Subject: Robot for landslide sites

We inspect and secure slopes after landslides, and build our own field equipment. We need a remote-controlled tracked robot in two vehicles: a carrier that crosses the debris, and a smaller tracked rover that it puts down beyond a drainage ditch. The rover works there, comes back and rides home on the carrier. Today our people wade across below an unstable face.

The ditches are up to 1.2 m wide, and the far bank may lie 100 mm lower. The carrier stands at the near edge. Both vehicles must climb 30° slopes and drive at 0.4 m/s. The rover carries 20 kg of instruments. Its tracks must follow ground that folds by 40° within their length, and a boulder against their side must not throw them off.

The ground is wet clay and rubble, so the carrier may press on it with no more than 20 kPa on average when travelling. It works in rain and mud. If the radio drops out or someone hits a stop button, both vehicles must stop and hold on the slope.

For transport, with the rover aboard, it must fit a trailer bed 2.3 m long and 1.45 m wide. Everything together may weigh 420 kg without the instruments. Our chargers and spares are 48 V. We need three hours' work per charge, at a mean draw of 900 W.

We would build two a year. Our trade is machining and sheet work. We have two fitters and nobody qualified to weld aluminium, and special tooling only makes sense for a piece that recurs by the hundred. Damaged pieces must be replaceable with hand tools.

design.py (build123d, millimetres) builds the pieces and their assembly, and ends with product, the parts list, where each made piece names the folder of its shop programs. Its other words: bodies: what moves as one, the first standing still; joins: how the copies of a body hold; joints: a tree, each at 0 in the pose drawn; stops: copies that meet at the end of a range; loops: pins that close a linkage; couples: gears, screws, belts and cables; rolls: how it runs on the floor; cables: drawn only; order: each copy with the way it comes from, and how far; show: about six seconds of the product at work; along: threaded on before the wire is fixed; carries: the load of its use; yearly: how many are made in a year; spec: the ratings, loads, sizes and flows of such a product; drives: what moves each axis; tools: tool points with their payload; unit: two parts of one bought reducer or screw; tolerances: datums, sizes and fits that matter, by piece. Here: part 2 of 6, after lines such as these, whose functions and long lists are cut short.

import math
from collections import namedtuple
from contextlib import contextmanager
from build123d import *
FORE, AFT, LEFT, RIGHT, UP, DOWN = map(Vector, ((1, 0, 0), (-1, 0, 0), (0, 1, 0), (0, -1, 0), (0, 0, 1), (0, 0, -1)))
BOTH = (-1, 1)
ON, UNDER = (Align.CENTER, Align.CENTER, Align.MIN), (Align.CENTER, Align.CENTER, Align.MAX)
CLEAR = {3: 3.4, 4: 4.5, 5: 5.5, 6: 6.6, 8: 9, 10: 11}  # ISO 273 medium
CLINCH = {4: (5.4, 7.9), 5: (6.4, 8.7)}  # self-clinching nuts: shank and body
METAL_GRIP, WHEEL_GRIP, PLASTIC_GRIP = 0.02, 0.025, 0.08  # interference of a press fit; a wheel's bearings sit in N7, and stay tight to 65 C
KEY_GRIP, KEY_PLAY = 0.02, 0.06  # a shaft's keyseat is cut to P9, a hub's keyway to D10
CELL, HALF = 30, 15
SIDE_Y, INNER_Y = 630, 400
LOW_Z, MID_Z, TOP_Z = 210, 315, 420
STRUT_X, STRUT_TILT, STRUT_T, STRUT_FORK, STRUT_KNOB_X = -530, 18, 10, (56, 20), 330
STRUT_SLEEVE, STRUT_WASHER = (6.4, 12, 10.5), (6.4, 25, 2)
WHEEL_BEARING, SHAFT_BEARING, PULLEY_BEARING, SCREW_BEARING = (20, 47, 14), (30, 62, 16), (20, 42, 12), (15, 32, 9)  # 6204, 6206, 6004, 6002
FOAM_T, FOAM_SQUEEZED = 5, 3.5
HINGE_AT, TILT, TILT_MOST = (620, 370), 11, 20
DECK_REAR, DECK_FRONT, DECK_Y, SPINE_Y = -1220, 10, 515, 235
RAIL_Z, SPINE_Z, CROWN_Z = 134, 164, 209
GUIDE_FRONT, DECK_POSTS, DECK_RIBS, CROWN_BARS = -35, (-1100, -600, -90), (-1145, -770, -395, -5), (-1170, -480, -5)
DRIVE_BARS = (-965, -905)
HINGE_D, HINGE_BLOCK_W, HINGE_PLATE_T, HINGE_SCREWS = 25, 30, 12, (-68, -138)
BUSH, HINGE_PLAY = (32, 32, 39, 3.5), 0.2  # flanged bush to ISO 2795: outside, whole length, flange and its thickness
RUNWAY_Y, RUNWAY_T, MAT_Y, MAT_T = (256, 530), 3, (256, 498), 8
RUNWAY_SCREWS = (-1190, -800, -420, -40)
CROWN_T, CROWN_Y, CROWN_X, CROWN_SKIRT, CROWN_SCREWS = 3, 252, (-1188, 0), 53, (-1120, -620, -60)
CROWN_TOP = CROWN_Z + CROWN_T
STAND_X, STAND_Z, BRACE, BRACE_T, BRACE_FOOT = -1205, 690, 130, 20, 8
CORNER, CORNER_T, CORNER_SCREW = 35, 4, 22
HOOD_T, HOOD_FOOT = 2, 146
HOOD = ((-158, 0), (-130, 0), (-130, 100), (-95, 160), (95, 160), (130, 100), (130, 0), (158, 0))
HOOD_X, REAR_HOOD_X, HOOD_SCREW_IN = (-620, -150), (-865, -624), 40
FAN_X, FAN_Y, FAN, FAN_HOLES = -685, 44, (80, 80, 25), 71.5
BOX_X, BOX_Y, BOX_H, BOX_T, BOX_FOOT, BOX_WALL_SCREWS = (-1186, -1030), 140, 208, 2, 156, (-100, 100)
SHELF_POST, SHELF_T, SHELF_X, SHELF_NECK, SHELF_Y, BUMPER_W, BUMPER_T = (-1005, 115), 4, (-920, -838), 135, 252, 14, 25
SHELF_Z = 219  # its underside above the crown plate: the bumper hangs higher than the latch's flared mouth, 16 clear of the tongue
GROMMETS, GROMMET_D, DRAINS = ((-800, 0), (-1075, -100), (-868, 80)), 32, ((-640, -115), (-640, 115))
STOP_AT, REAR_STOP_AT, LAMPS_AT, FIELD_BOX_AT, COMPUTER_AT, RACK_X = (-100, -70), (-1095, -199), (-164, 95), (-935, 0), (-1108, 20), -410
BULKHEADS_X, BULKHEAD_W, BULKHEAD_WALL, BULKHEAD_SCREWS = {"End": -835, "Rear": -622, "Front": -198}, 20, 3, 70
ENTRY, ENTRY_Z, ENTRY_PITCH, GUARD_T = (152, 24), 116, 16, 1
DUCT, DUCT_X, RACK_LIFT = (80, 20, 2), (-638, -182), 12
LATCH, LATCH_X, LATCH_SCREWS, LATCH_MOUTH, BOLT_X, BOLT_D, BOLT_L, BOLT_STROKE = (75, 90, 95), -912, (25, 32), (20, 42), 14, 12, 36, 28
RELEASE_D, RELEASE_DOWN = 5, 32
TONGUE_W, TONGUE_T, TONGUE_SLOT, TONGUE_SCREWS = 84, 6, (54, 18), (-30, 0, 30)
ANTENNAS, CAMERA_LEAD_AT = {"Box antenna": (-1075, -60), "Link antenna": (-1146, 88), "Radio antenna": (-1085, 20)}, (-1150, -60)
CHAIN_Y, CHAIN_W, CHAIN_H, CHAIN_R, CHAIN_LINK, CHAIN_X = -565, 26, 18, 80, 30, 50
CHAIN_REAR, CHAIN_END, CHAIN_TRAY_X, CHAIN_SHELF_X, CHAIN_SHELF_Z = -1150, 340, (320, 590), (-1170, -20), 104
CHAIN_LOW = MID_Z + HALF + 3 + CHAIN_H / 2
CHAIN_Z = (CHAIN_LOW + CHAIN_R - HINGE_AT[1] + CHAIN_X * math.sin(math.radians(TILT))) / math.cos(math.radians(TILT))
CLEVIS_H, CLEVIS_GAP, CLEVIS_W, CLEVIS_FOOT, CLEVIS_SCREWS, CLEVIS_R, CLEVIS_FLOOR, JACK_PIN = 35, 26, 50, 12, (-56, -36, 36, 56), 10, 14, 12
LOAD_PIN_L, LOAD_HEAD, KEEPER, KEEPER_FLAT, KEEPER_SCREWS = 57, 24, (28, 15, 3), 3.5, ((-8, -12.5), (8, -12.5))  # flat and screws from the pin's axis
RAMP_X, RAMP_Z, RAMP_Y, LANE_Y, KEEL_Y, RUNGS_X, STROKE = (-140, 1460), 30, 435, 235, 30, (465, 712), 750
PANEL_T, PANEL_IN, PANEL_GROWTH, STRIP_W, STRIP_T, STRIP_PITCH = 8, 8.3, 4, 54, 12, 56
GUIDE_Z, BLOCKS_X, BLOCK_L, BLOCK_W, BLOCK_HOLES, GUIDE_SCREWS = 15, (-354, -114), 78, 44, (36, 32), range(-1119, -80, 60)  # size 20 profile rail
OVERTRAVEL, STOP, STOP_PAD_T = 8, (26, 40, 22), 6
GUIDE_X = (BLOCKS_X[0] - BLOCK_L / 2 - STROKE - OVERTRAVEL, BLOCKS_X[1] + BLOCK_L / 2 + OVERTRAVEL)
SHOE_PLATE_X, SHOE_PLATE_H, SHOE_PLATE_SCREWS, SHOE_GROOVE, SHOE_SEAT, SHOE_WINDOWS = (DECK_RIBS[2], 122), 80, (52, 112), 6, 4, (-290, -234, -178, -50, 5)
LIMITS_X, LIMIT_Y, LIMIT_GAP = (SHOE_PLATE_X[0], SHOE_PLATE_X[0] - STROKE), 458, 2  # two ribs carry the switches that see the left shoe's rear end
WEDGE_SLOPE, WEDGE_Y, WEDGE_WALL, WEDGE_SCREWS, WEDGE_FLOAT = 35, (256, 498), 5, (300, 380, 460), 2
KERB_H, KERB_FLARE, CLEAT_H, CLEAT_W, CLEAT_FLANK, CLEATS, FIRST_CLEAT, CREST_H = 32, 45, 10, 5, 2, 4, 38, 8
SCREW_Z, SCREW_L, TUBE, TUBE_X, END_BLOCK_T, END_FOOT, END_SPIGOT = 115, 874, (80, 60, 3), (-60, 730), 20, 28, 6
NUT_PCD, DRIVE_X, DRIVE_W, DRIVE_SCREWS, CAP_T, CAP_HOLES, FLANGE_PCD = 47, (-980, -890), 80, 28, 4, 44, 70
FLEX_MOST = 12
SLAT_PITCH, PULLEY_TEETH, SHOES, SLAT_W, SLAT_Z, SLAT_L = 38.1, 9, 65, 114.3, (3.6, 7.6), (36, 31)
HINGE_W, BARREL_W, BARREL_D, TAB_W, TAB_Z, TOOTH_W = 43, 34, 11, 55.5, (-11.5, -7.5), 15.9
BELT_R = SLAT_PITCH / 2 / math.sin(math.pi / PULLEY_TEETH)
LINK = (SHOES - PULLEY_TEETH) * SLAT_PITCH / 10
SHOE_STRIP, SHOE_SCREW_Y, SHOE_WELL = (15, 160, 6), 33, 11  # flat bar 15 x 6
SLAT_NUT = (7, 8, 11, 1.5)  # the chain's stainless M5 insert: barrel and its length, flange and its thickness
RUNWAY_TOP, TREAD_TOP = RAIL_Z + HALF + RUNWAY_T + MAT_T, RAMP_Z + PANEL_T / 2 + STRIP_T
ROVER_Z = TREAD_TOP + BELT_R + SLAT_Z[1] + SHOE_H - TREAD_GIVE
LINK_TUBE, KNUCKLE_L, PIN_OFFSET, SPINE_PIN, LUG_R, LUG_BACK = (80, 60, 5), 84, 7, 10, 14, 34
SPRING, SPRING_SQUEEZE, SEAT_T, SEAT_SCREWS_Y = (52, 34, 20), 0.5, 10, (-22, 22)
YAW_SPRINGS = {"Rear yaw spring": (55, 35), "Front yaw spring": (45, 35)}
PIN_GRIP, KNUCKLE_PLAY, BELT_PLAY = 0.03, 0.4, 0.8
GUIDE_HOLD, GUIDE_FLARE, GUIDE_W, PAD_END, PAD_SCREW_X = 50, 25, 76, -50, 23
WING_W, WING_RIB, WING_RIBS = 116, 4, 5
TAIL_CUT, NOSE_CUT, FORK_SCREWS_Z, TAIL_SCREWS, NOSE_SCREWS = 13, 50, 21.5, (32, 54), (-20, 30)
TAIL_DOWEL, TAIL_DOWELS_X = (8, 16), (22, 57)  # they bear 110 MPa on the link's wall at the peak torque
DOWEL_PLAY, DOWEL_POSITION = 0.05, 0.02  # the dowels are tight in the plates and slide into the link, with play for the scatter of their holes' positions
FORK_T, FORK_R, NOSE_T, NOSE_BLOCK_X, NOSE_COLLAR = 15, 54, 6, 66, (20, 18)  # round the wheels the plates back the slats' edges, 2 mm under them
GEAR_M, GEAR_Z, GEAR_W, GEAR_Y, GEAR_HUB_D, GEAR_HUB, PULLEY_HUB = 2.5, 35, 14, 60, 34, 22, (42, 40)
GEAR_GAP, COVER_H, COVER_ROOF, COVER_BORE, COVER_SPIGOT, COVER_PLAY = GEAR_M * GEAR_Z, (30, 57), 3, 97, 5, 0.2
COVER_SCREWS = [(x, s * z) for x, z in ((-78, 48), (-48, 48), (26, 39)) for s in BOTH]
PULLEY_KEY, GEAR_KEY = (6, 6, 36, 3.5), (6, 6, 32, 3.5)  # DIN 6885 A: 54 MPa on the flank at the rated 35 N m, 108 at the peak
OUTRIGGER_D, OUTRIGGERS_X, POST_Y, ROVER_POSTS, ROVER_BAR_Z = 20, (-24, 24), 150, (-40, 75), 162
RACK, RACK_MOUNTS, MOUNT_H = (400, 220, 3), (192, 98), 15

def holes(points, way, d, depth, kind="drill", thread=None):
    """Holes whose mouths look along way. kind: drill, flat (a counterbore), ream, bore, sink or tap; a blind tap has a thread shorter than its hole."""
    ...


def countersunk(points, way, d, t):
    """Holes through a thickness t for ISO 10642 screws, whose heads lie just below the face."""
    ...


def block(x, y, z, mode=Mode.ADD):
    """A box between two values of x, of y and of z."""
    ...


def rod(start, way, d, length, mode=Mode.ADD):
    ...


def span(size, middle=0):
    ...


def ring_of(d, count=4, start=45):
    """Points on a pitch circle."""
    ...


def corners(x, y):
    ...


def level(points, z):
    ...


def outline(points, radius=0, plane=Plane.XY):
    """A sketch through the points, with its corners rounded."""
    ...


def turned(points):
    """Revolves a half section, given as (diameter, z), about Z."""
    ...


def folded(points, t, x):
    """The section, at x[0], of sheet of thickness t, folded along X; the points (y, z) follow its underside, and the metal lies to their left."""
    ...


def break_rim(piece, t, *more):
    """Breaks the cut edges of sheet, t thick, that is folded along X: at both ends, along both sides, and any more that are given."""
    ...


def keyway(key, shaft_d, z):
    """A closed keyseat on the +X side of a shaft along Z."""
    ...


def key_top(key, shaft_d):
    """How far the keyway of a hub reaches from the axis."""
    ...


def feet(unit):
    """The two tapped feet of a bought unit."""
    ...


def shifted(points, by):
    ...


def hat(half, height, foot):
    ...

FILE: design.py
def make_hinge_block():
    """Sits on the front beam and hangs down its front; the bore takes a flanged bush."""
    seat = MID_Z + HALF - HINGE_AT[1]
    with BuildPart() as piece:
        with BuildSketch() as side:
            add(outline([(-HALF, seat), (HALF, seat), (HALF, seat - 2 * CELL), (HALF + 12, seat - 2 * CELL), (HALF + 12, 0), (-HALF, 0)]))
            Circle(HALF + 12)
            fillet(side.vertices().filter_by(lambda v: abs(v.X + HALF) < 0.01 and seat + 1 < v.Y < -1), 8)
            with Locations((HALF, seat)):
                Circle(4.5, mode=Mode.SUBTRACT)
        extrude(amount=HINGE_BLOCK_W / 2, both=True)
        holes([(0, 0, HINGE_BLOCK_W / 2)], UP, BUSH[0] - METAL_GRIP, HINGE_BLOCK_W, "bore")
        holes([(HALF + 12, seat - z, 0) for z in (HALF, 3 * HALF)], FORE, CLEAR[6], 12)
    return piece.part


def make_hinge_plate():
    with BuildPart() as piece:
        with BuildSketch() as side:
            add(outline([(HINGE_SCREWS[1] - 18, -28), (0, -28), (0, 28), (HINGE_SCREWS[1] - 18, 28)]))
            fillet(side.vertices().group_by(Axis.X)[0], 8)
            Circle(28)
        extrude(amount=HINGE_PLATE_T)
        holes([(0, 0, HINGE_PLATE_T)], UP, HINGE_D, HINGE_PLATE_T, "ream")
        holes([(x, s * HALF, HINGE_PLATE_T) for x in HINGE_SCREWS for s in BOTH], UP, CLEAR[6], HINGE_PLATE_T)
    return piece.part


HINGE_GAP = BUSH[3] + HINGE_PLAY
HINGE_CLIP = HINGE_PLATE_T + HINGE_GAP + HINGE_BLOCK_W + 0.5


def make_hinge_pin():
    """Pressed into the hinge plate, and running in the bush."""
    groove, press, run = HINGE_CLIP, HINGE_D + 0.04, HINGE_D - 0.06  # groove for DIN 6799 19
    with BuildPart() as piece:
        turned([(0, -4), (32, -4), (34, -3), (34, 0), (press, 0), (press, HINGE_PLATE_T - 1), (run, HINGE_PLATE_T), (run, groove), (19, groove), (19, groove + 1.8), (run, groove + 1.8),
                (run, groove + 5), (run - 2, groove + 6), (0, groove + 6)])
    return piece.part


def make_clevis():
    with BuildPart() as piece:
        Box(CELL, CLEVIS_W, CLEVIS_H + HALF, align=ON)
        fillet(piece.edges().filter_by(Axis.Y).group_by(Axis.Z)[-1], CLEVIS_R)
        block(span(CELL), span(2 * CLEVIS_SCREWS[-1] + 20), (0, CLEVIS_FOOT))
        block(span(CELL), span(CLEVIS_GAP), (CLEVIS_FLOOR, CLEVIS_H + HALF), Mode.SUBTRACT)
        holes([(0, CLEVIS_W / 2, CLEVIS_H)], LEFT, JACK_PIN, CLEVIS_W, "ream")
        holes([(0, y, CLEVIS_FOOT) for y in CLEVIS_SCREWS], UP, CLEAR[6], CLEVIS_FOOT)
        holes([(x, -CLEVIS_W / 2, CLEVIS_H + z) for x, z in KEEPER_SCREWS], RIGHT, 4, (CLEVIS_W - CLEVIS_GAP) / 2, "tap")
    return piece.part


def make_clevis_pin():
    d, groove = JACK_PIN - 0.06, CLEVIS_W + 0.3  # groove for DIN 6799 9
    with BuildPart() as piece:
        turned([(0, -3), (17, -3), (18, -2.5), (18, 0), (d, 0), (d, groove), (9, groove), (9, groove + 1.15), (d, groove + 1.15), (d, groove + 4), (d - 2, groove + 5), (0, groove + 5)])
    return piece.part


def make_load_pin():
    """Measures the actuator's force along one line, 35 degrees from the flat of its keeper slot: the actuator's line as the ramp lands. Its amplifier sits in its head."""
    d = JACK_PIN - 0.06
    with BuildPart() as piece:
        turned([(0, -LOAD_HEAD), (18, -LOAD_HEAD), (18, 0), (d, 0), (d, LOAD_PIN_L - 1), (d - 2, LOAD_PIN_L), (0, LOAD_PIN_L)])
        block(span(JACK_PIN), (-JACK_PIN, -KEEPER_FLAT), span(KEEPER[2] + 0.3, CLEVIS_W + KEEPER[2] / 2), Mode.SUBTRACT)
    return piece.part


def make_keeper_plate():
    """Its straight edge lies in the load pin's slot, and keeps the pin from turning and from sliding out."""
    length, width, t = KEEPER
    with BuildPart() as piece:
        with BuildSketch(), Locations((0, -KEEPER_FLAT - width / 2)):
            RectangleRounded(length, width, 2)
        extrude(amount=t)
        holes(level(KEEPER_SCREWS, t), UP, CLEAR[4], t)
    return piece.part


JACK_LEAST, JACK_STROKE, JACK_ROD, HAND_DRIVE_Y = 420, 250, 30, 45


def make_jack_body():
    """A linear actuator along Z from its rear eye, with the motor beside the tube. Without power, a 10 mm socket on a long extension winds it by the hexagon
    on its gear case; that looks aft along the tube, and is reached from behind the carrier, under the lowered deck."""
    with BuildPart() as piece:
        rod((0, -12.5, 0), LEFT, 28, 25)
        block(span(28), span(25), (0, 36))
        with BuildSketch(Plane.XY.offset(36)), Locations((34, 0)):
            SlotOverall(134, 70)
        extrude(amount=55)
        rod((0, 0, 91), UP, 50, JACK_LEAST - 135)
        rod((68, 0, 91), UP, 62, 130)
        with Locations((0, HAND_DRIVE_Y, 36)):
            Cylinder(16, 55, align=ON)
        with BuildSketch(Plane.XY.offset(91)), Locations((0, HAND_DRIVE_Y)):
            RegularPolygon(5, 6, major_radius=False)
        extrude(amount=14)
        holes([(0, 0, JACK_LEAST - 44)], UP, JACK_ROD + 0.1, JACK_LEAST - 90)
        holes([(0, 12.5, 0)], LEFT, JACK_PIN, 25)
    return piece.part


def make_jack_rod():
    with BuildPart() as piece:
        rod((0, -12.5, 0), LEFT, 28, 25)
        block(span(20), span(25), (-30, 0))
        rod((0, 0, -28), DOWN, JACK_ROD, JACK_LEAST - 76)
        holes([(0, 12.5, 0)], LEFT, JACK_PIN, 25)
    return piece.part


def make_service_strut():
    """Swings up from the left inner rail, about the origin; the raised deck's end beam is let down into its fork before anyone works under the deck."""
    seat = (Pos(HINGE_AT[0] - STRUT_X, HINGE_AT[1] - MID_Z) * Rot(0, 0, -STRUT_TILT) * Pos(STAND_X, -CELL)).position
    length, (width, depth) = round(seat.length), STRUT_FORK
    fork = Pos(length, 0) * Rot(0, 0, round(math.degrees(math.atan2(seat.X, seat.Y)) - STRUT_TILT))
    with BuildPart() as piece:
        with BuildSketch():
            with Locations(((length - HALF) / 2, 0)):
                SlotCenterToCenter(length - HALF, CELL)
            with Locations(fork):
                RectangleRounded(2 * depth, width, 6)
                Rectangle(depth, CELL + 2, align=(Align.MIN, Align.CENTER), mode=Mode.SUBTRACT)
        extrude(amount=STRUT_T)
        holes([(0, 0, STRUT_T)], UP, STRUT_SLEEVE[1] + 0.2, STRUT_T)
        holes([(STRUT_KNOB_X, 0, STRUT_T)], UP, CLEAR[6], STRUT_T)
    return piece.part


def make_star_knob():
    with BuildPart() as piece:
        turned([(0, -18), (5, -18), (6, -17.5), (6, 0), (14, 0), (14, 10), (32, 10), (32, 18), (28, 20), (0, 20)])
        with PolarLocations(18, 6):
            Cylinder(5, 20, align=ON, mode=Mode.SUBTRACT)
    return piece.part


# ---- Deck
def make_runway_plate():
    with BuildPart() as piece:
        with BuildSketch(), Locations(((DECK_REAR + DECK_FRONT) / 2, sum(RUNWAY_Y) / 2)):
            RectangleRounded(DECK_FRONT - DECK_REAR, RUNWAY_Y[1] - RUNWAY_Y[0], 3)
        extrude(amount=RUNWAY_T)
        holes([(x, DECK_Y, RUNWAY_T) for x in RUNWAY_SCREWS], UP, CLEAR[6], RUNWAY_T)
    return piece.part


def make_runway_mat():
    with BuildPart() as piece:
        with BuildSketch():
            RectangleRounded(DECK_FRONT - DECK_REAR, MAT_Y[1] - MAT_Y[0], 3)
        extrude(amount=MAT_T)
    return piece.part


def hood_screws(x):
    return [(end, s * HOOD_FOOT) for end in (x[0] + HOOD_SCREW_IN, x[1] - HOOD_SCREW_IN) for s in BOTH]


BOX_SCREWS = [(x, s * BOX_FOOT) for x in (BOX_X[0] + 45, BOX_X[1] - 25) for s in BOTH]
BOX_WALL_FOOT, BOX_TOP_Y = 16, 125
NUT_RELIEF_X, NUT_RELIEF_DEPTH = BOX_X[1] - BOX_WALL_FOOT + 2, 4  # room in the shelf bar for the nuts of the box's front wall, open to its slot
WALL_SCREWS, BOX_TOP_SCREWS = ([(x, y) for x in (BOX_X[0] + BOX_WALL_FOOT, BOX_X[1] - BOX_WALL_FOOT) for y in places] for places in (BOX_WALL_SCREWS, span(2 * BOX_TOP_Y)))
COVER_FIXINGS = hood_screws(HOOD_X) + hood_screws(REAR_HOOD_X) + BOX_SCREWS + WALL_SCREWS
CROWN_UNITS = {"Stop box": STOP_AT, "Rear stop box": REAR_STOP_AT, "Field box": FIELD_BOX_AT, "Computer": COMPUTER_AT}
LAMPS = [(LAMPS_AT[0], s * LAMPS_AT[1]) for s in BOTH]
SHELF_POSTS = [(SHELF_POST[0], s * SHELF_POST[1]) for s in BOTH]
BULKHEAD_FIXINGS = [(x, s * BULKHEAD_SCREWS) for x in BULKHEADS_X.values() for s in BOTH]
LATCH_FIXINGS = shifted(corners(*LATCH_SCREWS), (LATCH_X, 0))


def make_crown_plate():
    """The folded plate between the runways, which carries hoods, box and shelf."""
    with BuildPart() as piece:
        extrude(folded([(-CROWN_Y, -CROWN_SKIRT), (-CROWN_Y, 0), (CROWN_Y, 0), (CROWN_Y, -CROWN_SKIRT)], CROWN_T, CROWN_X), CROWN_X[1] - CROWN_X[0])
        holes([(x, s * SPINE_Y, CROWN_T) for x in CROWN_SCREWS for s in BOTH], UP, CLEAR[6], CROWN_T)
        holes(level(COVER_FIXINGS, CROWN_T), UP, CLINCH[4][0], CROWN_T)
        holes(level([p for unit, at in CROWN_UNITS.items() for p in shifted(feet(unit), at)] + LAMPS + shifted(corners(*RACK_MOUNTS), (RACK_X, 0)), CROWN_T), UP, CLEAR[4], CROWN_T)
        holes(level(SHELF_POSTS, CROWN_T), UP, CLEAR[8], CROWN_T)
        holes(level(BULKHEAD_FIXINGS, CROWN_T), UP, 3.9, CROWN_T)
        holes(level(GROMMETS, CROWN_T), UP, GROMMET_D, CROWN_T)
        holes(level([STOP_AT, REAR_STOP_AT], CROWN_T), UP, 14, CROWN_T)
        holes(level(DRAINS, CROWN_T), UP, 6, CROWN_T)
        break_rim(piece, CROWN_T)
    return piece.part


def make_hood():
    with BuildPart() as piece:
        extrude(folded(HOOD, HOOD_T, HOOD_X), HOOD_X[1] - HOOD_X[0])
        holes(level(hood_screws(HOOD_X), HOOD_T), UP, CLEAR[4], HOOD_T)
        break_rim(piece, HOOD_T)
    return piece.part


FANS = [(FAN_X, s * FAN_Y) for s in BOTH]
FAN_SCREWS = [(s * FAN_HOLES / 2, s * FAN_HOLES / 2) for s in BOTH]
HOOD_H = max(z for _, z in HOOD)


def make_rear_hood():
    with BuildPart() as piece:
        extrude(folded(HOOD, HOOD_T, REAR_HOOD_X), REAR_HOOD_X[1] - REAR_HOOD_X[0])
        holes(level(hood_screws(REAR_HOOD_X), HOOD_T), UP, CLEAR[4], HOOD_T)
        holes(level(FANS, HOOD_H + HOOD_T), UP, FAN[0] - 4, HOOD_T)
        holes(level([p for fan in FANS for p in shifted(FAN_SCREWS, fan)], HOOD_H + HOOD_T), UP, CLEAR[4], HOOD_T)
        break_rim(piece, HOOD_T, *piece.edges().filter_by(GeomType.CIRCLE).group_by(SortBy.RADIUS)[-1])
    return piece.part


def under_hood(gap):
    """The hood's inner section, less a gap at its sides and roof."""
    inner = HOOD[1:-1]
    with BuildSketch() as view:
        add(outline([(inner[0][0], -20), *inner[1:-1], (inner[-1][0], -20)]))
        offset(amount=-gap, kind=Kind.INTERSECTION)
        split(bisect_by=Plane.ZX)
    return Plane.YZ * view.sketch


def hood_wall():
    """A wall across the hoods, with a window for a cable entry; its foot is bedded in sealant, as are the hoods'."""
    extrude(under_hood(FOAM_SQUEEZED), BULKHEAD_W / 2, both=True)
    with BuildPart(mode=Mode.PRIVATE) as room:
        extrude(under_hood(FOAM_SQUEEZED + BULKHEAD_WALL), BULKHEAD_W / 2, both=True)
        block(span(BULKHEAD_WALL), span(2 * HOOD_FOOT), (0, HOOD_H), Mode.SUBTRACT)
        block(span(BULKHEAD_W), span(2 * HOOD_FOOT), (0, BULKHEAD_WALL), Mode.SUBTRACT)
    add(room.part, mode=Mode.SUBTRACT)
    for s in BOTH:
        rod((0, s * BULKHEAD_SCREWS, 0), UP, 10, 15)
    holes([(0, s * BULKHEAD_SCREWS, 0) for s in BOTH], DOWN, 2.6, 12)
    block(span(BULKHEAD_W), span(ENTRY[0]), span(ENTRY[1], ENTRY_Z), Mode.SUBTRACT)


DUCT_Z = RACK_LIFT + MOUNT_H - DUCT[1] / 2


def round_duct(gap):
    """The air duct's section, grown by a gap."""
    with BuildSketch(Plane.YZ) as view, Locations((0, DUCT_Z)):
        RectangleRounded(DUCT[0] + 2 * gap, DUCT[1] + 2 * gap, DUCT[2] + 1 + gap)
    return view.sketch


def make_bulkhead():
    """Shuts one end of the dry room under the hood; the air duct passes through its sleeve."""
    with BuildPart() as piece:
        hood_wall()
        block(span(BULKHEAD_W), span(DUCT[0] + 2 * (FOAM_SQUEEZED + BULKHEAD_WALL)), (0, RACK_LIFT + MOUNT_H + FOAM_SQUEEZED + BULKHEAD_WALL))
        extrude(round_duct(FOAM_SQUEEZED), BULKHEAD_W / 2, both=True, mode=Mode.SUBTRACT)
        for s in BOTH:
            loft([Pos(s * (BULKHEAD_W / 2 - depth)) * round_duct(gap) for depth, gap in ((0, FOAM_T), (4, FOAM_SQUEEZED))], mode=Mode.SUBTRACT)
    return piece.part


def make_end_wall():
    """Shuts the back of the rear hood, so that the fans draw their air through the duct."""
    with BuildPart() as piece:
        hood_wall()
    return piece.part


def make_air_duct():
    """The carrier rack's heat sink, bonded under its plate with thermal epoxy. The fans draw 6 l/s of outside air through it, which never enters the dry room:
    at 2 W/K, the units' 30 W warm the plate by 15 K."""
    with BuildPart() as piece:
        for gap, mode in ((0, Mode.ADD), (-DUCT[2], Mode.SUBTRACT)):
            extrude(Pos(DUCT_X[0]) * round_duct(gap), DUCT_X[1] - DUCT_X[0], mode=mode)
    return piece.part


def make_duct_seal():
    """Foam tape round the air duct; it lets the rack move on its mounts."""
    with BuildPart() as piece:
        extrude(round_duct(FOAM_T), BULKHEAD_W / 2, both=True)
        extrude(round_duct(0), BULKHEAD_W / 2, both=True, mode=Mode.SUBTRACT)
    return piece.part


def make_bulkhead_seal():
    """Foam tape over the rim of a bulkhead; the rear one lies under the seam of the two hoods."""
    with BuildPart() as piece:
        extrude(under_hood(FOAM_SQUEEZED - FOAM_T), BULKHEAD_W / 2, both=True)
        extrude(under_hood(FOAM_SQUEEZED), BULKHEAD_W / 2, both=True, mode=Mode.SUBTRACT)
    return piece.part


HEAVY, POWER, CONTROL, THIN, FINE = 10, 8, 5.5, 4, 3  # the cables' diameters
ENTRY_CABLES = {"End": (*[None] * 7, THIN, None), "Rear": (FINE, CONTROL, POWER, CONTROL, THIN, CONTROL, POWER, THIN, FINE), "Front": (FINE, CONTROL, *[None] * 6, FINE)}


def entry_y(number):
    return (number - len(ENTRY_CABLES["Rear"]) // 2) * ENTRY_PITCH


def make_cable_entry(end):
    """A rubber plate that snaps into a bulkhead's window; its membranes are pierced for the cables, and close round them."""
    t = BULKHEAD_WALL / 2
    with BuildPart() as piece:
        block((t, t + 4), span(ENTRY[0] + 8), span(ENTRY[1] + 8))
        block((-t, t), span(ENTRY[0]), span(ENTRY[1]))
        loft([outline([(s * (ENTRY[0] / 2 + barb), s * u * (ENTRY[1] / 2 + barb)) for s in BOTH for u in BOTH], plane=Plane.YZ.offset(x)) for x, barb in ((-t, 0.8), (-t - 2, -0.5))])
        for number, d in enumerate(ENTRY_CABLES[end]):
            if d:
                holes([(t + 4, entry_y(number), 0)], FORE, d + 0.2, 2 * t + 6)
    return piece.part


def make_fan_guard():
    with BuildPart() as piece:
        with BuildSketch():
            RectangleRounded(FAN[0], FAN[1], 4)
            for r in (37, 30, 23):
                Circle(r, mode=Mode.SUBTRACT)
                Circle(r - 5)
            with PolarLocations(0, 2, 45, 180):
                Rectangle(FAN[0], 2.5)
        extrude(amount=-GUARD_T)
        holes(level(FAN_SCREWS, 0), UP, CLEAR[4], GUARD_T)
    return piece.part


def make_box_cover():
    with BuildPart() as piece:
        extrude(folded(hat(BOX_Y, BOX_H - BOX_T, BOX_FOOT + 12), BOX_T, BOX_X), BOX_X[1] - BOX_X[0])
        holes(level(BOX_SCREWS, BOX_T) + level(BOX_TOP_SCREWS, BOX_H), UP, CLEAR[4], BOX_T)
        holes(level([p for antenna, at in ANTENNAS.items() for p in shifted(feet(antenna), at)], BOX_H), UP, CLEAR[4], BOX_T)
        holes(level(ANTENNAS.values(), BOX_H), UP, 12, BOX_T)
        holes([(*CAMERA_LEAD_AT, BOX_H)], UP, 14, BOX_T)
        break_rim(piece, BOX_T)
    return piece.part


def make_box_wall():
    reach, top = BOX_WALL_FOOT + 10, BOX_H - BOX_T
    with BuildPart() as piece:
        extrude(folded([(reach, top), (0, top), (0, 0), (reach, 0)], BOX_T, span(2 * (BOX_Y - BOX_T))), 2 * (BOX_Y - BOX_T))
        holes([(x, BOX_WALL_FOOT, BOX_T) for x in BOX_WALL_SCREWS], UP, CLEAR[4], BOX_T)
        holes([(x, BOX_WALL_FOOT, top) for x in BOX_WALL_SCREWS], UP, 10, BOX_T)  # for the driver of the screws below
        holes([(s * BOX_TOP_Y, BOX_WALL_FOOT, top) for s in BOTH], UP, CLINCH[4][0], BOX_T)
    return piece.part


def make_shelf():
    rear, (back, front) = BOX_X[1] + 2, SHELF_X
    half = [(rear, SHELF_NECK), (back, SHELF_NECK), (back, SHELF_Y), (front, SHELF_Y)]
    with BuildPart() as piece:
        extrude(outline(half + [(x, -y) for x, y in reversed(half)], 12), SHELF_T)
        holes(level(SHELF_POSTS, SHELF_T), UP, CLEAR[8], SHELF_T)
        holes(level(LATCH_FIXINGS, SHELF_T), UP, CLEAR[6], SHELF_T)
    return piece.part


def make_shelf_bumper():
    (back, front), y = SHELF_X, SHELF_Y + 3
    with BuildPart() as piece:
        with BuildSketch() as plan:
            add(outline([(back, -y), (front + 3, -y), (front + 3, y), (back, y)]))
            fillet(plan.vertices().group_by(Axis.X)[-1], 15)
            add(outline([(back - 20, BUMPER_W - y), (front + 3 - BUMPER_W, BUMPER_W - y), (front + 3 - BUMPER_W, y - BUMPER_W), (back - 20, y - BUMPER_W)], 5), mode=Mode.SUBTRACT)
        extrude(amount=BUMPER_T)
    return piece.part


# The stowed rover stands on the runways with its rear cross bar at the bumper, and the tongue under that bar lies in the latch's mouth.
# The deck is levelled once the rover is on the runways, so that it backs its last 200 without nodding.
STOWED = Vector(SHELF_X[1] + 3 + HALF - ROVER_POSTS[0], 0, ROVER_Z + RUNWAY_TOP - TREAD_TOP)
LATCH_AT = Vector(LATCH_X, 0, CROWN_TOP + SHELF_Z)
MOUTH_Z = round(STOWED.Z + ROVER_BAR_Z - HALF - TONGUE_T / 2 - LATCH_AT.Z)
BOLT_SHOT = MOUTH_Z + LATCH_MOUTH[0] / 2 + BOLT_D / 2


def make_latch():
    """Hangs from z = 0, with its flared mouth forward; a spring shoots its bolt up across the mouth, and a solenoid, or the knob on its right, draws it back."""
    (length, width, height), (gap, deep) = LATCH, LATCH_MOUTH
    with BuildPart() as piece:
        Box(length, width, height, align=UNDER)
        fillet(piece.edges().filter_by(Axis.Z), 4)
        mouth = [(length / 2 - deep, gap / 2), (length / 2 - 10, gap / 2), (length / 2, gap / 2 + 6)]
        extrude(outline([(x, MOUTH_Z + s * z) for s in BOTH for x, z in mouth[::s]], plane=Plane.XZ), width, both=True, mode=Mode.SUBTRACT)
        rod((BOLT_X, 0, BOLT_SHOT), DOWN, BOLT_D + 0.2, BOLT_L + BOLT_STROKE, Mode.SUBTRACT)
        with BuildSketch(Plane.XZ), Locations((BOLT_X, BOLT_SHOT - RELEASE_DOWN - BOLT_STROKE / 2)):
            SlotCenterToCenter(BOLT_STROKE, RELEASE_D + 0.4, rotation=90)
        extrude(amount=width, mode=Mode.SUBTRACT)
        holes(level(corners(*LATCH_SCREWS), 0), UP, 6, 11, "tap")
    return piece.part


def make_latch_bolt():
    with BuildPart() as piece:
        turned([(0, -BOLT_L), (BOLT_D, -BOLT_L), (BOLT_D, -3), (BOLT_D - 4, 0), (0, 0)])
        rod((0, 0, -RELEASE_DOWN), RIGHT, RELEASE_D, LATCH[1] / 2 + 2)
        rod((0, -LATCH[1] / 2 - 2, -RELEASE_DOWN), RIGHT, 14, 18)
    return piece.part


def make_latch_tongue():
    """Reaches aft from under the rover's cross bar; its slot takes the bolt wherever the rover stands between the runways."""
    slot = LATCH_X + BOLT_X - STOWED.X - ROVER_POSTS[0]
    tip = slot - TONGUE_SLOT[1] / 2 - 7
    with BuildPart() as piece:
        with BuildSketch():
            add(outline([(x, s * TONGUE_W / 2) for s in BOTH for x in (HALF, tip)[::s]], 8))
            with Locations((slot, 0)):
                SlotOverall(*TONGUE_SLOT, rotation=90, mode=Mode.SUBTRACT)
        extrude(amount=-TONGUE_T)
        countersunk([(0, y, -TONGUE_T) for y in TONGUE_SCREWS], DOWN, 6, TONGUE_T)
    return piece.part


def make_stand_brace():
    """A 45 degree strut with a foot on each end; the stand's inner corner is at the origin."""
    toe, inner = BRACE + 24, BRACE - 24
    with BuildPart() as piece:
        extrude(outline([(inner, 0), (toe, 0), (toe, BRACE_FOOT), (BRACE - BRACE_FOOT + 4, BRACE_FOOT), (BRACE_FOOT, BRACE - BRACE_FOOT + 4), (BRACE_FOOT, toe), (0, toe), (0, inner)], 1.5), BRACE_T / 2, both=True)
        holes([(BRACE + 12, BRACE_FOOT, 0)], LEFT, CLEAR[6], BRACE_FOOT)
        holes([(BRACE_FOOT, BRACE + 12, 0)], FORE, CLEAR[6], BRACE_FOOT)
    return piece.part


def make_corner_bracket():
    """A stock die casting with a web on each side; the inner corner of its two sections is at the origin."""
    with BuildPart() as piece:
        extrude(outline([(0, 0), (CORNER, 0), (CORNER, CORNER_T), (CORNER_T, CORNER), (0, CORNER)]), HALF - 1, both=True)
        block((CORNER_T, CORNER), (CORNER_T, CORNER), span(CELL - 8), Mode.SUBTRACT)
        holes([(CORNER_SCREW, CORNER_T, 0)], LEFT, CLEAR[6], CORNER_T)
        holes([(CORNER_T, CORNER_SCREW, 0)], FORE, CLEAR[6], CORNER_T)
    return piece.part


CHAIN_FIXINGS = (CHAIN_REAR + 20, CHAIN_SHELF_X[1] - 20)
CHAIN_TRAY_SCREWS = (CHAIN_TRAY_X[0] + 40, CHAIN_TRAY_X[1] - 40)
CHAIN_SEAT = CHAIN_Z + CHAIN_R - CHAIN_H / 2

def make_chain_shelf():
    """An angle on the deck posts, under the upper run of the cable chain."""
    face = -DECK_Y - HALF
    with BuildPart() as piece:
        extrude(folded([(CHAIN_Y - CHAIN_W / 2, CHAIN_SEAT - 3), (face - 3, CHAIN_SEAT - 3), (face - 3, CHAIN_SHELF_Z - 14)], 3, CHAIN_SHELF_X), CHAIN_SHELF_X[1] - CHAIN_SHELF_X[0])
        holes([(x, CHAIN_Y, CHAIN_SEAT) for x in CHAIN_FIXINGS], UP, CLINCH[4][0], 3)
        holes([(x, face - 3, CHAIN_SHELF_Z) for x in DECK_POSTS], RIGHT, CLEAR[6], 3)
        break_rim(piece, 3)
    return piece.part


def make_chain_tray():
    with BuildPart() as piece:
        extrude(outline([(x, y) for x, y in ((CHAIN_TRAY_X[0], -SIDE_Y - HALF), (CHAIN_TRAY_X[1], -SIDE_Y - HALF), (CHAIN_TRAY_X[1], CHAIN_Y + HALF), (CHAIN_TRAY_X[0], CHAIN_Y + HALF))], 4), 3)
        holes([(x, -SIDE_Y, 3) for x in CHAIN_TRAY_SCREWS], UP, CLEAR[6], 3)
        holes([(x, CHAIN_Y, 3) for x in CHAIN_TRAY_SCREWS], UP, CLINCH[4][0], 3)
    return piece.part


def chain_run(path, fixings, seat):
    """Links of a cable chain along a path in XZ: two side bands, with a floor bar and a top bar in every other link, and two screwed feet."""
    count, inside = int(path.length // CHAIN_LINK), CHAIN_W / 2 - 3
    links = [Pos(path.position_at(u)) * Rot(0, 0, path.tangent_angle_at(u)) for u in ((k + 0.5) / count for k in range(count))]
    with BuildSketch(Plane.XZ) as band, Locations(*links):
        add(outline([(s * x, s * z) for s in BOTH for x, z in ((-18, 4), (-11, 4), (-11, CHAIN_H / 2), (11, CHAIN_H / 2), (11, 4), (18, 4))]))
    with BuildSketch(Plane.XZ) as bars:
        with Locations(*[link for link in links[::2] if min(abs(link.position.X - x) for x in fixings) > 20]), GridLocations(0, CHAIN_H - 2, 1, 2):
            Rectangle(14, 2)
    with BuildPart() as piece:
        for x in fixings:
            block(span(CHAIN_LINK, x), span(2 * inside), (seat, seat + 2))
        holes([(x, 0, seat + 2) for x in fixings], UP, CLEAR[4], 2)
        bands = [extrude(Pos(0, s * inside) * band.sketch, 3, LEFT * s, mode=Mode.PRIVATE) for s in BOTH]
        add([*bands, extrude(Pos(0, -inside) * bars.sketch, 2 * inside, LEFT, mode=Mode.PRIVATE)])
    return piece.part


def make_chain_upper_run():
    with BuildLine() as path:
        Line((CHAIN_REAR, CHAIN_Z + CHAIN_R), (CHAIN_X, CHAIN_Z + CHAIN_R))
        CenterArc((CHAIN_X, CHAIN_Z), CHAIN_R, 90, TILT - 180)
    return chain_run(path.wire(), CHAIN_FIXINGS, CHAIN_SEAT)


def make_chain_lower_run():
    tilt = math.radians(TILT)
    return chain_run(Edge.make_line((CHAIN_END, CHAIN_LOW), (HINGE_AT[0] + CHAIN_X * math.cos(tilt) + CHAIN_Z * math.sin(tilt) - 8, CHAIN_LOW)), CHAIN_TRAY_SCREWS, CHAIN_LOW - CHAIN_H / 2)


# ---- Ramp and slide
LANE_MIDDLE, LANE_W, LANE_L = (LANE_Y + RAMP_Y) / 2, RAMP_Y - LANE_Y - CELL, RAMP_X[1] - RAMP_X[0] - 2 * CELL
BLOCK_FACE = DECK_Y - HALF - 30  # a size 20 carriage stands 30 high


def make_lane_panel():
    """Lies in the slots of two rails, with room to grow in the sun; the notches clear the rungs' screw heads."""
    with BuildPart() as piece:
        with BuildSketch():
            with Locations((sum(RAMP_X) / 2, 0)):
                Rectangle(LANE_L - PANEL_GROWTH, LANE_W + 2 * PANEL_IN)
            with Locations(*[(x, s * (LANE_W / 2 + PANEL_IN)) for x in RUNGS_X for s in BOTH]):
                RectangleRounded(26, 2 * PANEL_IN + 2, 4, mode=Mode.SUBTRACT)
        extrude(amount=PANEL_T)
    return piece.part


def make_grip_strip():
    with BuildPart() as piece:
        Box(LANE_L - PANEL_GROWTH - 2, STRIP_W, STRIP_T, align=ON)
    return piece.part


def make_guide_rail():
    with BuildPart() as piece:
        extrude(outline([(y, z) for s in BOTH for y, z in [(s * 10, 0), (s * 10, 5), (s * 7.5, 8), (s * 7.5, 11), (s * 10, 13.5), (s * 10, 17.5)][::s]], plane=Plane.YZ.offset(GUIDE_X[0])), GUIDE_X[1] - GUIDE_X[0])
        holes([(x, 0, 17.5) for x in GUIDE_SCREWS], UP, 6, 17.5)
        holes([(x, 0, 17.5) for x in GUIDE_SCREWS], UP, 9.5, 8.5, "flat")
    return piece.part


def make_guide_carriage():
    with BuildPart() as piece:
        block(span(BLOCK_L), span(BLOCK_W), (4.6, 30))
        extrude(outline([(y, z) for s in BOTH for y, z in [(s * 10.05, 0), (s * 10.05, 5), (s * 7.55, 8), (s * 7.55, 11), (s * 10.05, 13.5), (s * 10.05, 17.55)][::s]], plane=Plane.YZ), BLOCK_L, both=True, mode=Mode.SUBTRACT)
        holes(level(corners(BLOCK_HOLES[0] / 2, BLOCK_HOLES[1] / 2), 30), UP, 5, 8, "tap")
    return piece.part


def make_rail_stop():
    """Its screw passes through the guide beam, so that no blow can shift it."""
    with BuildPart() as piece:
        Box(*STOP, align=ON)
        holes([(0, 0, 0)], DOWN, 8, STOP[2], "tap")
    return piece.part


def make_stop_pad():
    with BuildPart() as piece:
        with BuildSketch():
            RectangleRounded(STOP[1], STOP[2] - 2, 2)
        extrude(amount=STOP_PAD_T)
    return piece.part


def make_limit_switch():
    """An inductive switch that hangs from its foot on z = 0 and looks down."""
    with BuildPart() as piece:
        block(span(CELL), span(CELL), (0, GUIDE_Z + SHOE_PLATE_H / 2 + LIMIT_GAP - RAIL_Z + HALF))
        fillet(piece.edges().filter_by(Axis.Z), 3)
        block(span(CELL), (0, CELL + 8), (0, -4))
        holes([(0, CELL - 2, -4)], DOWN, CLEAR[6], 4)
    return piece.part


SHOE_PLATE_FIXINGS = [(x, GUIDE_Z + t * HALF) for x in SHOE_PLATE_SCREWS for t in BOTH]


def ramp_shoe(s):
    """Joins two carriages, which sit in its outer groove, to side rail and stringer, which lie in its inner one; z runs inward from the carriages."""
    floor, top, middle = BLOCK_FACE - RAMP_Y - HALF, BLOCK_FACE - RAMP_Y - HALF + SHOE_GROOVE, s * GUIDE_Z
    screws = [(x + u, middle + v) for x in BLOCKS_X for u, v in corners(BLOCK_HOLES[0] / 2, BLOCK_HOLES[1] / 2)]
    with BuildPart() as piece:
        block(SHOE_PLATE_X, span(SHOE_PLATE_H, middle), (-SHOE_SEAT, top))
        block(SHOE_PLATE_X, span(2 * CELL + 0.3, middle), (floor, top), Mode.SUBTRACT)
        block(SHOE_PLATE_X, span(BLOCK_W + 0.1, middle), (-SHOE_SEAT, 0), Mode.SUBTRACT)
        holes([(x, middle, floor) for x in SHOE_WINDOWS], UP, 40, floor)
        holes(level(screws, floor), UP, CLEAR[5], floor)
        holes(level(screws, floor), UP, 10, floor - 10, "flat")
        holes([(x, s * z, 0) for x, z in SHOE_PLATE_FIXINGS], DOWN, CLEAR[6], floor)
        holes([(x, s * z, 0) for x, z in SHOE_PLATE_FIXINGS], DOWN, 11, floor - 12, "flat")
    return piece.part


def make_left_ramp_shoe():
    return ramp_shoe(1)


def make_right_ramp_shoe():
    return ramp_shoe(-1)


WEDGE_BACK, WEDGE_TOE = 8, 3
CLEAT_PITCH = SLAT_PITCH / math.cos(math.radians(WEDGE_SLOPE))  # the sprocket climbs one cleat while the track on the ramp runs one shoe


def wedge(s):
    """Leads a track from the ramp up to the runway. The shoes round the sprocket mesh with its cleats as a pinion does with a rack, those of the straight run
    hook behind its crest, and its flared kerb steers them clear of the crown. It is hollow below;
    its toe floats over the grip strips, and comes down on them under load. Its back lies on x = 0."""
    slope, top, floor, (inner, outer) = math.radians(WEDGE_SLOPE), RUNWAY_TOP, TREAD_TOP + WEDGE_FLOAT, WEDGE_Y
    run, heel, bay = (top - floor - WEDGE_TOE) / math.tan(slope), RAIL_Z - HALF, (outer - inner) / len(WEDGE_SCREWS)
    on_slope = lambda way, deep: (way * math.cos(slope) - deep * math.sin(slope), top - way * math.sin(slope) - deep * math.cos(slope))
    side = lambda rise: outline([(0, heel), (0.6 * run, floor), (run, floor), (run, floor + WEDGE_TOE + rise), (0, top + rise)], plane=Plane.XZ)
    plan = lambda near, far: outline([(0, s * near), (run, s * (near - KERB_FLARE)), (run, s * far[1]), (0, s * far[0])])
    with BuildPart() as piece:
        extrude(side(0), outer, both=True)
        extrude(plan(inner, (outer, outer)), top, mode=Mode.INTERSECT)
        for cleat in (FIRST_CLEAT + k * CLEAT_PITCH for k in range(CLEATS)):
            upper, lower = cleat - CLEAT_PITCH + CLEAT_W / 2, cleat - CLEAT_W / 2
            groove = [on_slope(way + t * u * CLEAT_FLANK, u * CLEAT_H) for way, t in ((upper, 1), (lower, -1)) for u in BOTH[::t]]
            extrude(outline(groove, plane=Plane.XZ), outer, both=True, mode=Mode.SUBTRACT)
        root = CLEAT_W + 2 * CLEAT_FLANK
        crest = [(0, RAIL_Z), (root, RAIL_Z), (root, top), (root - CLEAT_FLANK, top + CREST_H), (CLEAT_FLANK, top + CREST_H), (0, top)]
        extrude(outline(crest, plane=Plane.XZ.offset(-s * (inner + outer) / 2)), (outer - inner) / 2, both=True)
        roof = top - (CLEAT_H + WEDGE_WALL) / math.cos(slope)
        room = [(WEDGE_BACK, floor), ((roof - floor) / math.tan(slope), floor), (WEDGE_BACK, roof - WEDGE_BACK * math.tan(slope))]
        for y in (inner + bay * (k + 0.5) for k in range(len(WEDGE_SCREWS))):
            extrude(outline(room, plane=Plane.XZ.offset(-s * y)), bay / 2 - WEDGE_WALL / 2, both=True, mode=Mode.SUBTRACT)
        with BuildPart(mode=Mode.PRIVATE) as kerb:
            extrude(side(KERB_H), outer, both=True)
            extrude(plan(inner - WEDGE_WALL, (inner, inner - KERB_FLARE)), top + KERB_H, mode=Mode.INTERSECT)
        add(kerb.part)
        holes([(run, s * y, RAIL_Z) for y in WEDGE_SCREWS], FORE, 12, run - WEDGE_BACK, "flat")
        holes([(WEDGE_BACK, s * y, RAIL_Z) for y in WEDGE_SCREWS], FORE, CLEAR[6], WEDGE_BACK)
    return piece.part


def make_left_wedge():
    return wedge(1)


def make_right_wedge():
    return wedge(-1)


def make_screw_tube():
    width, height, wall = TUBE
    with BuildPart() as piece:
        with BuildSketch(Plane.YZ.offset(TUBE_X[0])):
            RectangleRounded(width, height, wall + 1)
            RectangleRounded(width - 2 * wall, height - 2 * wall, 1, mode=Mode.SUBTRACT)
        extrude(amount=TUBE_X[1] - TUBE_X[0])
    return piece.part


END_DROP = SCREW_Z - RAMP_Z - HALF
END_SCREWS = [(s * KEEL_Y, 8 - END_DROP, END_FOOT / 2) for s in BOTH]


def tube_end():
    """Stands on the ramp's middle rails, with a spigot in the tube on -Z and its foot on +Z."""
    width, height, wall = TUBE
    block(span(width), (-END_DROP, height / 2), (0, END_BLOCK_T))
    with BuildSketch() as spigot:
        RectangleRounded(width - 2 * wall - 0.5, height - 2 * wall - 0.5, 6)
    extrude(spigot.sketch, -END_SPIGOT)
    block(span(width), (-END_DROP, 8 - END_DROP), (END_BLOCK_T, END_BLOCK_T + END_FOOT))
    holes([(x, y, END_BLOCK_T + z) for x, y, z in END_SCREWS], LEFT, CLEAR[6], 8)


def make_tube_end_block():
    with BuildPart() as piece:
        tube_end()
        holes([(0, 0, -END_SPIGOT)], DOWN, 24, END_BLOCK_T, "flat")  # takes the ball screw's end when the ramp is in
    return piece.part


def make_nut_block():
    with BuildPart() as piece:
        tube_end()
        holes([(0, 0, END_BLOCK_T)], UP, 36.05, END_BLOCK_T + END_SPIGOT, "bore")
        holes(level(ring_of(NUT_PCD), END_BLOCK_T), UP, 6, 18, "tap", 13)
    return piece.part


def make_ball_nut():
    with BuildPart() as piece:
        rod((0, 0, 0), UP, 58, 10)
        rod((0, 0, 0), DOWN, 36, 44)
        holes([(0, 0, 10)], UP, 20.1, 54)
        holes(level(ring_of(NUT_PCD), 10), UP, CLEAR[6], 10)
    return piece.part


def make_ball_screw():
    """From its shoulder on z = 0 forward; behind it the journal, the lock nut's thread and the coupling's seat."""
    with BuildPart() as piece:
        turned([(0, -46), (12, -46), (12, -26), (SCREW_BEARING[0], -26), (SCREW_BEARING[0], 0), (20, 0), (20, SCREW_L - 2), (16, SCREW_L), (0, SCREW_L)])
    return piece.part


DRIVE_L, DRIVE_RISE = DRIVE_X[1] - DRIVE_X[0], CROWN_Z - CELL - SCREW_Z


def make_drive_housing():
    """Hangs under two bars: the ball screw's bearings in front (z = 0), the coupling inside, the gearmotor behind."""
    _, outer, wide = SCREW_BEARING
    with BuildPart() as piece:
        block(span(DRIVE_W), (-35, DRIVE_RISE), (-DRIVE_L, 0))
        holes([(0, 0, 0)], UP, outer, 2 * wide, "bore")
        holes([(0, 0, 0)], UP, 28, 2 * wide + 3, "flat")
        holes([(0, 0, -DRIVE_L)], DOWN, 50, 5, "bore")
        holes([(0, 0, -DRIVE_L)], DOWN, 42, DRIVE_L - 2 * wide - 3, "flat")
        holes(level(ring_of(CAP_HOLES), 0), UP, 4, 13, "tap", 9)
        holes(level(ring_of(FLANGE_PCD), -DRIVE_L), DOWN, 5, 16, "tap", 12)
        holes([(s * DRIVE_SCREWS, DRIVE_RISE, x - DRIVE_X[1]) for x in DRIVE_BARS for s in BOTH], LEFT, 8, 24, "tap", 18)
        holes([(11, -35, z) for z in (-32, -67)], RIGHT, 10, 23)  # for the key of the coupling's two clamp screws
    return piece.part


def make_bearing_cap():
    with BuildPart() as piece:
        Cylinder(28, CAP_T, align=ON)
        holes([(0, 0, CAP_T)], UP, 27, CAP_T)
        holes(level(ring_of(CAP_HOLES), CAP_T), UP, CLEAR[4], CAP_T)
    return piece.part


# ---- Rover: spine
PIN_X, LINK_CUT = LINK / 2 - PIN_OFFSET, LINK / 2 - LUG_BACK
LINK_W, LINK_H, LINK_WALL = LINK_TUBE
AXLE_X, MOTOR_X = LINK / 2, GEAR_GAP - LINK / 2
SEAT_X = (LINK - KNUCKLE_L - SEAT_T) / 2 + SPRING_SQUEEZE - SPRING[2]
GUIDE_SCREWS_X, PAD_SCREWS_X = (-SEAT_X, SEAT_X), (PAD_SCREW_X, SEAT_X)
GUIDE_FLOOR = BELT_R + TAB_Z[0] - 1.2 - LINK_H / 2


def link_outline(width, lug):
    """A link seen along one pin: it tapers to that pin's lugs at one end (lug is 1 or -1), and is notched between the other pin's lugs."""
    half, reach, far = width / 2 + 1, PIN_X - LINK_CUT, LINK / 2 + LUG_R
    lean = math.atan2(half, -reach) - math.acos(LUG_R / math.hypot(reach, half))
    x, y = PIN_X + LUG_R * math.cos(lean), LUG_R * math.sin(lean)
    with BuildSketch() as view:
        with BuildLine():
            Polyline([(lug * u, v) for u, v in ((x, y), (PIN_X - reach, half), (-far, half), (-far, -half), (PIN_X - reach, -half), (x, -y))])
            ThreePointArc((lug * x, -y), (lug * (PIN_X + LUG_R), 0), (lug * x, y))
        make_face()
        with Locations((-lug * (LINK_CUT + 40), 0)):
            RectangleRounded(80, width - 2 * LINK_WALL + 0.2, 10.5, mode=Mode.SUBTRACT)
    return view.sketch


def spine_tube(rear, front):
    """A length of box section; an end that is not cut square gets lugs: in front for the pitch pin, behind for the yaw pin."""
    block((rear or -PIN_X - LUG_R - 1, front or PIN_X + LUG_R + 1), span(LINK_W), span(LINK_H))
    block(span(2 * LINK), span(LINK_W - 2 * LINK_WALL), span(LINK_H - 2 * LINK_WALL), Mode.SUBTRACT)
    extrude(Plane.XZ * link_outline(LINK_H, 1), LINK_W, both=True, mode=Mode.INTERSECT)
    extrude(link_outline(LINK_W, -1), LINK_H, both=True, mode=Mode.INTERSECT)
    if not front:
        holes([(PIN_X, LINK_W / 2, 0)], LEFT, SPINE_PIN - PIN_GRIP, LINK_W, "ream")
    if not rear:
        holes([(-PIN_X, 0, LINK_H / 2)], UP, SPINE_PIN - PIN_GRIP, LINK_H, "ream")
        for side in BOTH:
            countersunk([(-SEAT_X, y, side * LINK_H / 2) for y in SEAT_SCREWS_Y], UP * side, 5, LINK_WALL)  # for the yaw spring's seat


def make_spine_link():
    with BuildPart() as piece:
        spine_tube(None, None)
        holes([(x, LINK_W / 2, 0) for x in OUTRIGGERS_X], LEFT, OUTRIGGER_D, LINK_W, "ream")
        for side in BOTH:
            holes([(x, 0, side * LINK_H / 2) for x in GUIDE_SCREWS_X], UP * side, CLEAR[5], LINK_WALL)
    return piece.part


def end_link(rear, front, jointed):
    spine_tube(rear, front)
    for side in BOTH:
        holes([(jointed * PAD_SCREW_X, 0, side * LINK_H / 2)], UP * side, 5, LINK_WALL, "tap")
        holes([(jointed * SEAT_X, 0, side * LINK_H / 2)], UP * side, CLEAR[5], LINK_WALL)


TAIL_FIXINGS, NOSE_FIXINGS = ([(x, s * FORK_SCREWS_Z) for x in places for s in BOTH] for places in (TAIL_SCREWS, NOSE_SCREWS))


def make_tail_link():
    """Two dowels in each wall take its side plate's moment; four bolts through the link draw both plates against it."""
    with BuildPart() as piece:
        end_link(TAIL_CUT, None, 1)
        for side in BOTH:
            holes([(x, side * LINK_W / 2, z) for x, z in TAIL_FIXINGS], LEFT * side, CLEAR[5], LINK_WALL)
        holes([(x, LINK_W / 2, 0) for x in TAIL_DOWELS_X], LEFT, TAIL_DOWEL[0] + DOWEL_PLAY, LINK_W, "ream")
    return piece.part


def make_nose_link():
    with BuildPart() as piece:
        end_link(None, NOSE_CUT, -1)
        for side in BOTH:
            holes([(x, side * LINK_W / 2, z) for x, z in NOSE_FIXINGS], LEFT * side, 5, LINK_WALL, "tap")
    return piece.part


def knuckle_outline(room, end):
    """The knuckle seen along one pin: toward that pin's link (end is 1 or -1) it tapers, and so lies against the link's wall at full bend."""
    half, reach, most = room / 2 - KNUCKLE_PLAY, KNUCKLE_L / 2 - PIN_OFFSET, math.radians(FLEX_MOST)
    start, tip = (room / 2 - half * math.cos(most)) / math.sin(most), (room / 2 - reach * math.sin(most)) / math.cos(most)
    return [(end * x, s * y) for s in BOTH for x, y in [(-KNUCKLE_L / 2, half), (PIN_OFFSET + start, half), (KNUCKLE_L / 2, tip)][::s]]


def make_knuckle():
    """The cross of a spine joint: plain bearing of both its pins, and stop of both its bends."""
    width, height = LINK_W - 2 * LINK_WALL, LINK_H - 2 * LINK_WALL
    with BuildPart() as piece:
        extrude(outline(knuckle_outline(width, 1)), height, both=True)
        extrude(outline(knuckle_outline(height, -1), plane=Plane.XZ), width, both=True, mode=Mode.INTERSECT)
        holes([(-PIN_OFFSET, width / 2 - KNUCKLE_PLAY, 0)], LEFT, SPINE_PIN + 0.1, width, "ream")
        holes([(PIN_OFFSET, 0, height / 2 - KNUCKLE_PLAY)], UP, SPINE_PIN + 0.1, height, "ream")
    return piece.part


def make_spine_spring():
    """A block that the knuckle squeezes against its seat as the joint bends; it has room to bulge all round. It is soft, so that the track follows the ground in pitch."""
    with BuildPart() as piece:
        with BuildSketch():
            RectangleRounded(SPRING[0], SPRING[1], 6)
        extrude(amount=SPRING[2])
    return piece.part


def yaw_spring(name):
    """A hard block, which straightens the track against the ground's friction."""
    with BuildPart() as piece:
        Box(*YAW_SPRINGS[name], SPRING[2], align=ON)
    return piece.part


def make_rear_yaw_spring():
    return yaw_spring("Rear yaw spring")


def make_front_yaw_spring():
    return yaw_spring("Front yaw spring")


def make_spring_seat():
    """A wall across the link, held by the screws of the belt's guides; behind a yaw spring, which presses it off centre, four more screws keep it from turning."""
    height = LINK_H - 2 * LINK_WALL - 0.2
    with BuildPart() as piece:
        Box(SPRING[0] + 8, height, SEAT_T)
        for s in BOTH:
            holes([(x, s * height / 2, 0) for x in (0, *SEAT_SCREWS_Y)], LEFT * s, 5, 19, "tap", 15)
    return piece.part


def belt_track(rear, front, screws, ribs=0):
    """A channel on a link's wall: the slats slide on its rails and, out to their edges, on its wings; the tabs run under its lips, and the nuts' flanges in two grooves.
    Each end flares all round, and so leads the next slat in."""
    top, lip, wing = BELT_R + SLAT_Z[0] - LINK_H / 2, BELT_R + TAB_Z[1] + BELT_PLAY - LINK_H / 2, FORK_R - LINK_H / 2
    stations = ((rear, 1), (rear + GUIDE_FLARE, 0), (front - GUIDE_FLARE, 0), (front, 1))
    block((rear, front), span(GUIDE_W), (0, top))
    block((rear + GUIDE_FLARE / 2, front - GUIDE_FLARE / 2), span(WING_W), (wing, top))
    for x in (stations[1][0] + (stations[2][0] - stations[1][0]) * k / (ribs - 1) for k in range(ribs)):
        extrude(outline([(s * y / 2, z) for s in BOTH for y, z in [(GUIDE_W, 0), (WING_W, wing)][::s]], plane=Plane.YZ.offset(x)), WING_RIB / 2, both=True)
    extrude(outline([(rear, 0), *[(x, top - 5 * end) for x, end in stations], (front, 0)], plane=Plane.XZ), WING_W, both=True, mode=Mode.INTERSECT)
    rooms = []
    for x, end in stations:
        tab, gap, floor, roof = TAB_W / 2 + 1.5 + 4 * end, HINGE_W / 2 + BELT_PLAY + 5 * end, GUIDE_FLOOR - 5 * end, lip + 2.5 * end
        rooms.append(outline([(s * y, z) for s in BOTH for y, z in [(tab, floor), (tab, roof), (gap, roof), (gap, top + 1)][::s]], plane=Plane.YZ.offset(x)))
    loft(rooms, ruled=True, mode=Mode.SUBTRACT)
    for s in BOTH:
        block((rear, front), span(SLAT_NUT[2] + 3, s * SHOE_SCREW_Y), (top - SLAT_NUT[3] - 1, top), Mode.SUBTRACT)
    countersunk([(x, 0, GUIDE_FLOOR) for x in screws], UP, 5, GUIDE_FLOOR)


def make_belt_guide():
    with BuildPart() as piece:
        belt_track(-GUIDE_HOLD - GUIDE_FLARE, GUIDE_HOLD + GUIDE_FLARE, GUIDE_SCREWS_X, WING_RIBS)
    return piece.part


def make_belt_pad():
    """The shorter guide of the end links, whose side plates carry its wings; in the tail it reaches over the gearmotor."""
    with BuildPart() as piece:
        belt_track(PAD_END, GUIDE_HOLD + GUIDE_FLARE, PAD_SCREWS_X)
        block((PAD_END, TAIL_CUT), span(GUIDE_W), (0, 2), Mode.SUBTRACT)
    return piece.part


def fork_plate():
    """A side plate of the tail link; z runs outward from the link's wall."""
    _, outer, wide = PULLEY_BEARING
    with BuildSketch() as side:
        add(outline([(x, s * z) for s in BOTH for x, z in [(-AXLE_X, FORK_R), (GUIDE_HOLD, FORK_R), (LINK_CUT, LINK_H / 2)][::s]]))
        with Locations((-AXLE_X, 0)):
            Circle(FORK_R)
    extrude(side.sketch, FORK_T)
    holes([(-AXLE_X, 0, 0)], DOWN, outer - METAL_GRIP, wide, "bore")
    holes([(-AXLE_X, 0, 0)], DOWN, 35, FORK_T, "flat")
    holes([(x, 0, 0) for x in TAIL_DOWELS_X], DOWN, TAIL_DOWEL[0] - PIN_GRIP, FORK_T, "ream")


def gear_room(beyond=0):
    """The plan of the room round both gears, or of a line that far beyond it."""
    with BuildSketch() as plan:
        with Locations((-AXLE_X, 0), (MOTOR_X, 0)):
            Circle(COVER_BORE / 2 + beyond)
        fillet(plan.vertices().filter_by(lambda v: abs(v.Y) > 1), 12 - beyond)
    return plan.sketch


def make_gear_plate():
    """Its outer face is cut down round a spigot, which locates the gear cover."""
    with BuildPart() as piece:
        fork_plate()
        with BuildSketch(Plane.XY.offset(FORK_T)):
            Rectangle(2 * LINK, LINK)
            add(gear_room(-COVER_PLAY), mode=Mode.SUBTRACT)
        extrude(amount=-COVER_SPIGOT, mode=Mode.SUBTRACT)
        holes([(MOTOR_X, 0, 0)], DOWN, 50, FORK_T, "bore")
        holes(level(shifted(ring_of(FLANGE_PCD), (MOTOR_X, 0)), 0), DOWN, CLEAR[5], FORK_T)
        holes(level(TAIL_FIXINGS, 0), DOWN, 5, FORK_T, "tap")
        holes(level(COVER_SCREWS, 0), DOWN, 4, FORK_T, "tap")
    return piece.part


def make_window_plate():
    with BuildPart() as piece:
        fork_plate()
        with BuildSketch(), Locations((MOTOR_X, 0)):
            RectangleRounded(62, 62, 8.5)
        extrude(amount=FORK_T, mode=Mode.SUBTRACT)
        holes(level(TAIL_FIXINGS, 0), DOWN, CLEAR[5], FORK_T)
        holes(level(TAIL_FIXINGS, FORK_T), UP, 10, COVER_SPIGOT, "flat")
    return piece.part


GEAR_BORE, GEAR_L = PULLEY_BEARING[0], GEAR_W + GEAR_HUB
GEAR_KEY_AT = (GEAR_L - 0.5) / 2 - 0.5


def make_pulley_shaft():
    """Half a millimetre short at each end, so that its two end screws clamp bearings, spacers, sprocket and gear in one stack."""
    d, end, tip = GEAR_BORE, LINK_W / 2 + PULLEY_BEARING[2] - 0.5, GEAR_Y + GEAR_L - 0.5
    with BuildPart() as piece:
        turned([(0, -end), (d - 1, -end), (d, 0.5 - end), (d, tip - 0.5), (d - 1, tip), (0, tip)])
        holes([(0, 0, tip)], UP, 6, 17, "tap", 13)
        holes([(0, 0, -end)], DOWN, 6, 17, "tap", 13)
        keyway(PULLEY_KEY, d, 0)
        keyway(GEAR_KEY, d, GEAR_Y + GEAR_KEY_AT)
    return piece.part


def shaft_sleeve(length):
    bore = GEAR_BORE + 0.2
    with BuildPart() as piece:
        turned([(bore, 0), (25, 0), (26, 0.5), (26, length - 0.5), (25, length), (bore, length)])
    return piece.part


def make_pulley_spacer():
    return shaft_sleeve((LINK_W - PULLEY_HUB[1]) / 2)


def make_gear_spacer():
    return shaft_sleeve(GEAR_Y - LINK_W / 2 - PULLEY_BEARING[2])


def make_drive_pulley():
    """The chain's sprocket: the barrels of its hinges sit in the gaps."""
    seat = BARREL_D / 2 + 0.3
    with BuildPart() as piece:
        with BuildSketch():
            Circle(BELT_R - 0.7)
            with PolarLocations(BELT_R, PULLEY_TEETH):
                Circle(seat, mode=Mode.SUBTRACT)
        extrude(amount=TOOTH_W / 2, both=True)
        Cylinder(PULLEY_HUB[0] / 2, PULLEY_HUB[1])
        holes([(0, 0, PULLEY_HUB[1] / 2)], UP, GEAR_BORE + 0.02, PULLEY_HUB[1], "ream")
        block((0, key_top(PULLEY_KEY, GEAR_BORE)), span(PULLEY_KEY[0] + KEY_PLAY), span(PULLEY_HUB[1]), Mode.SUBTRACT)
    return piece.part
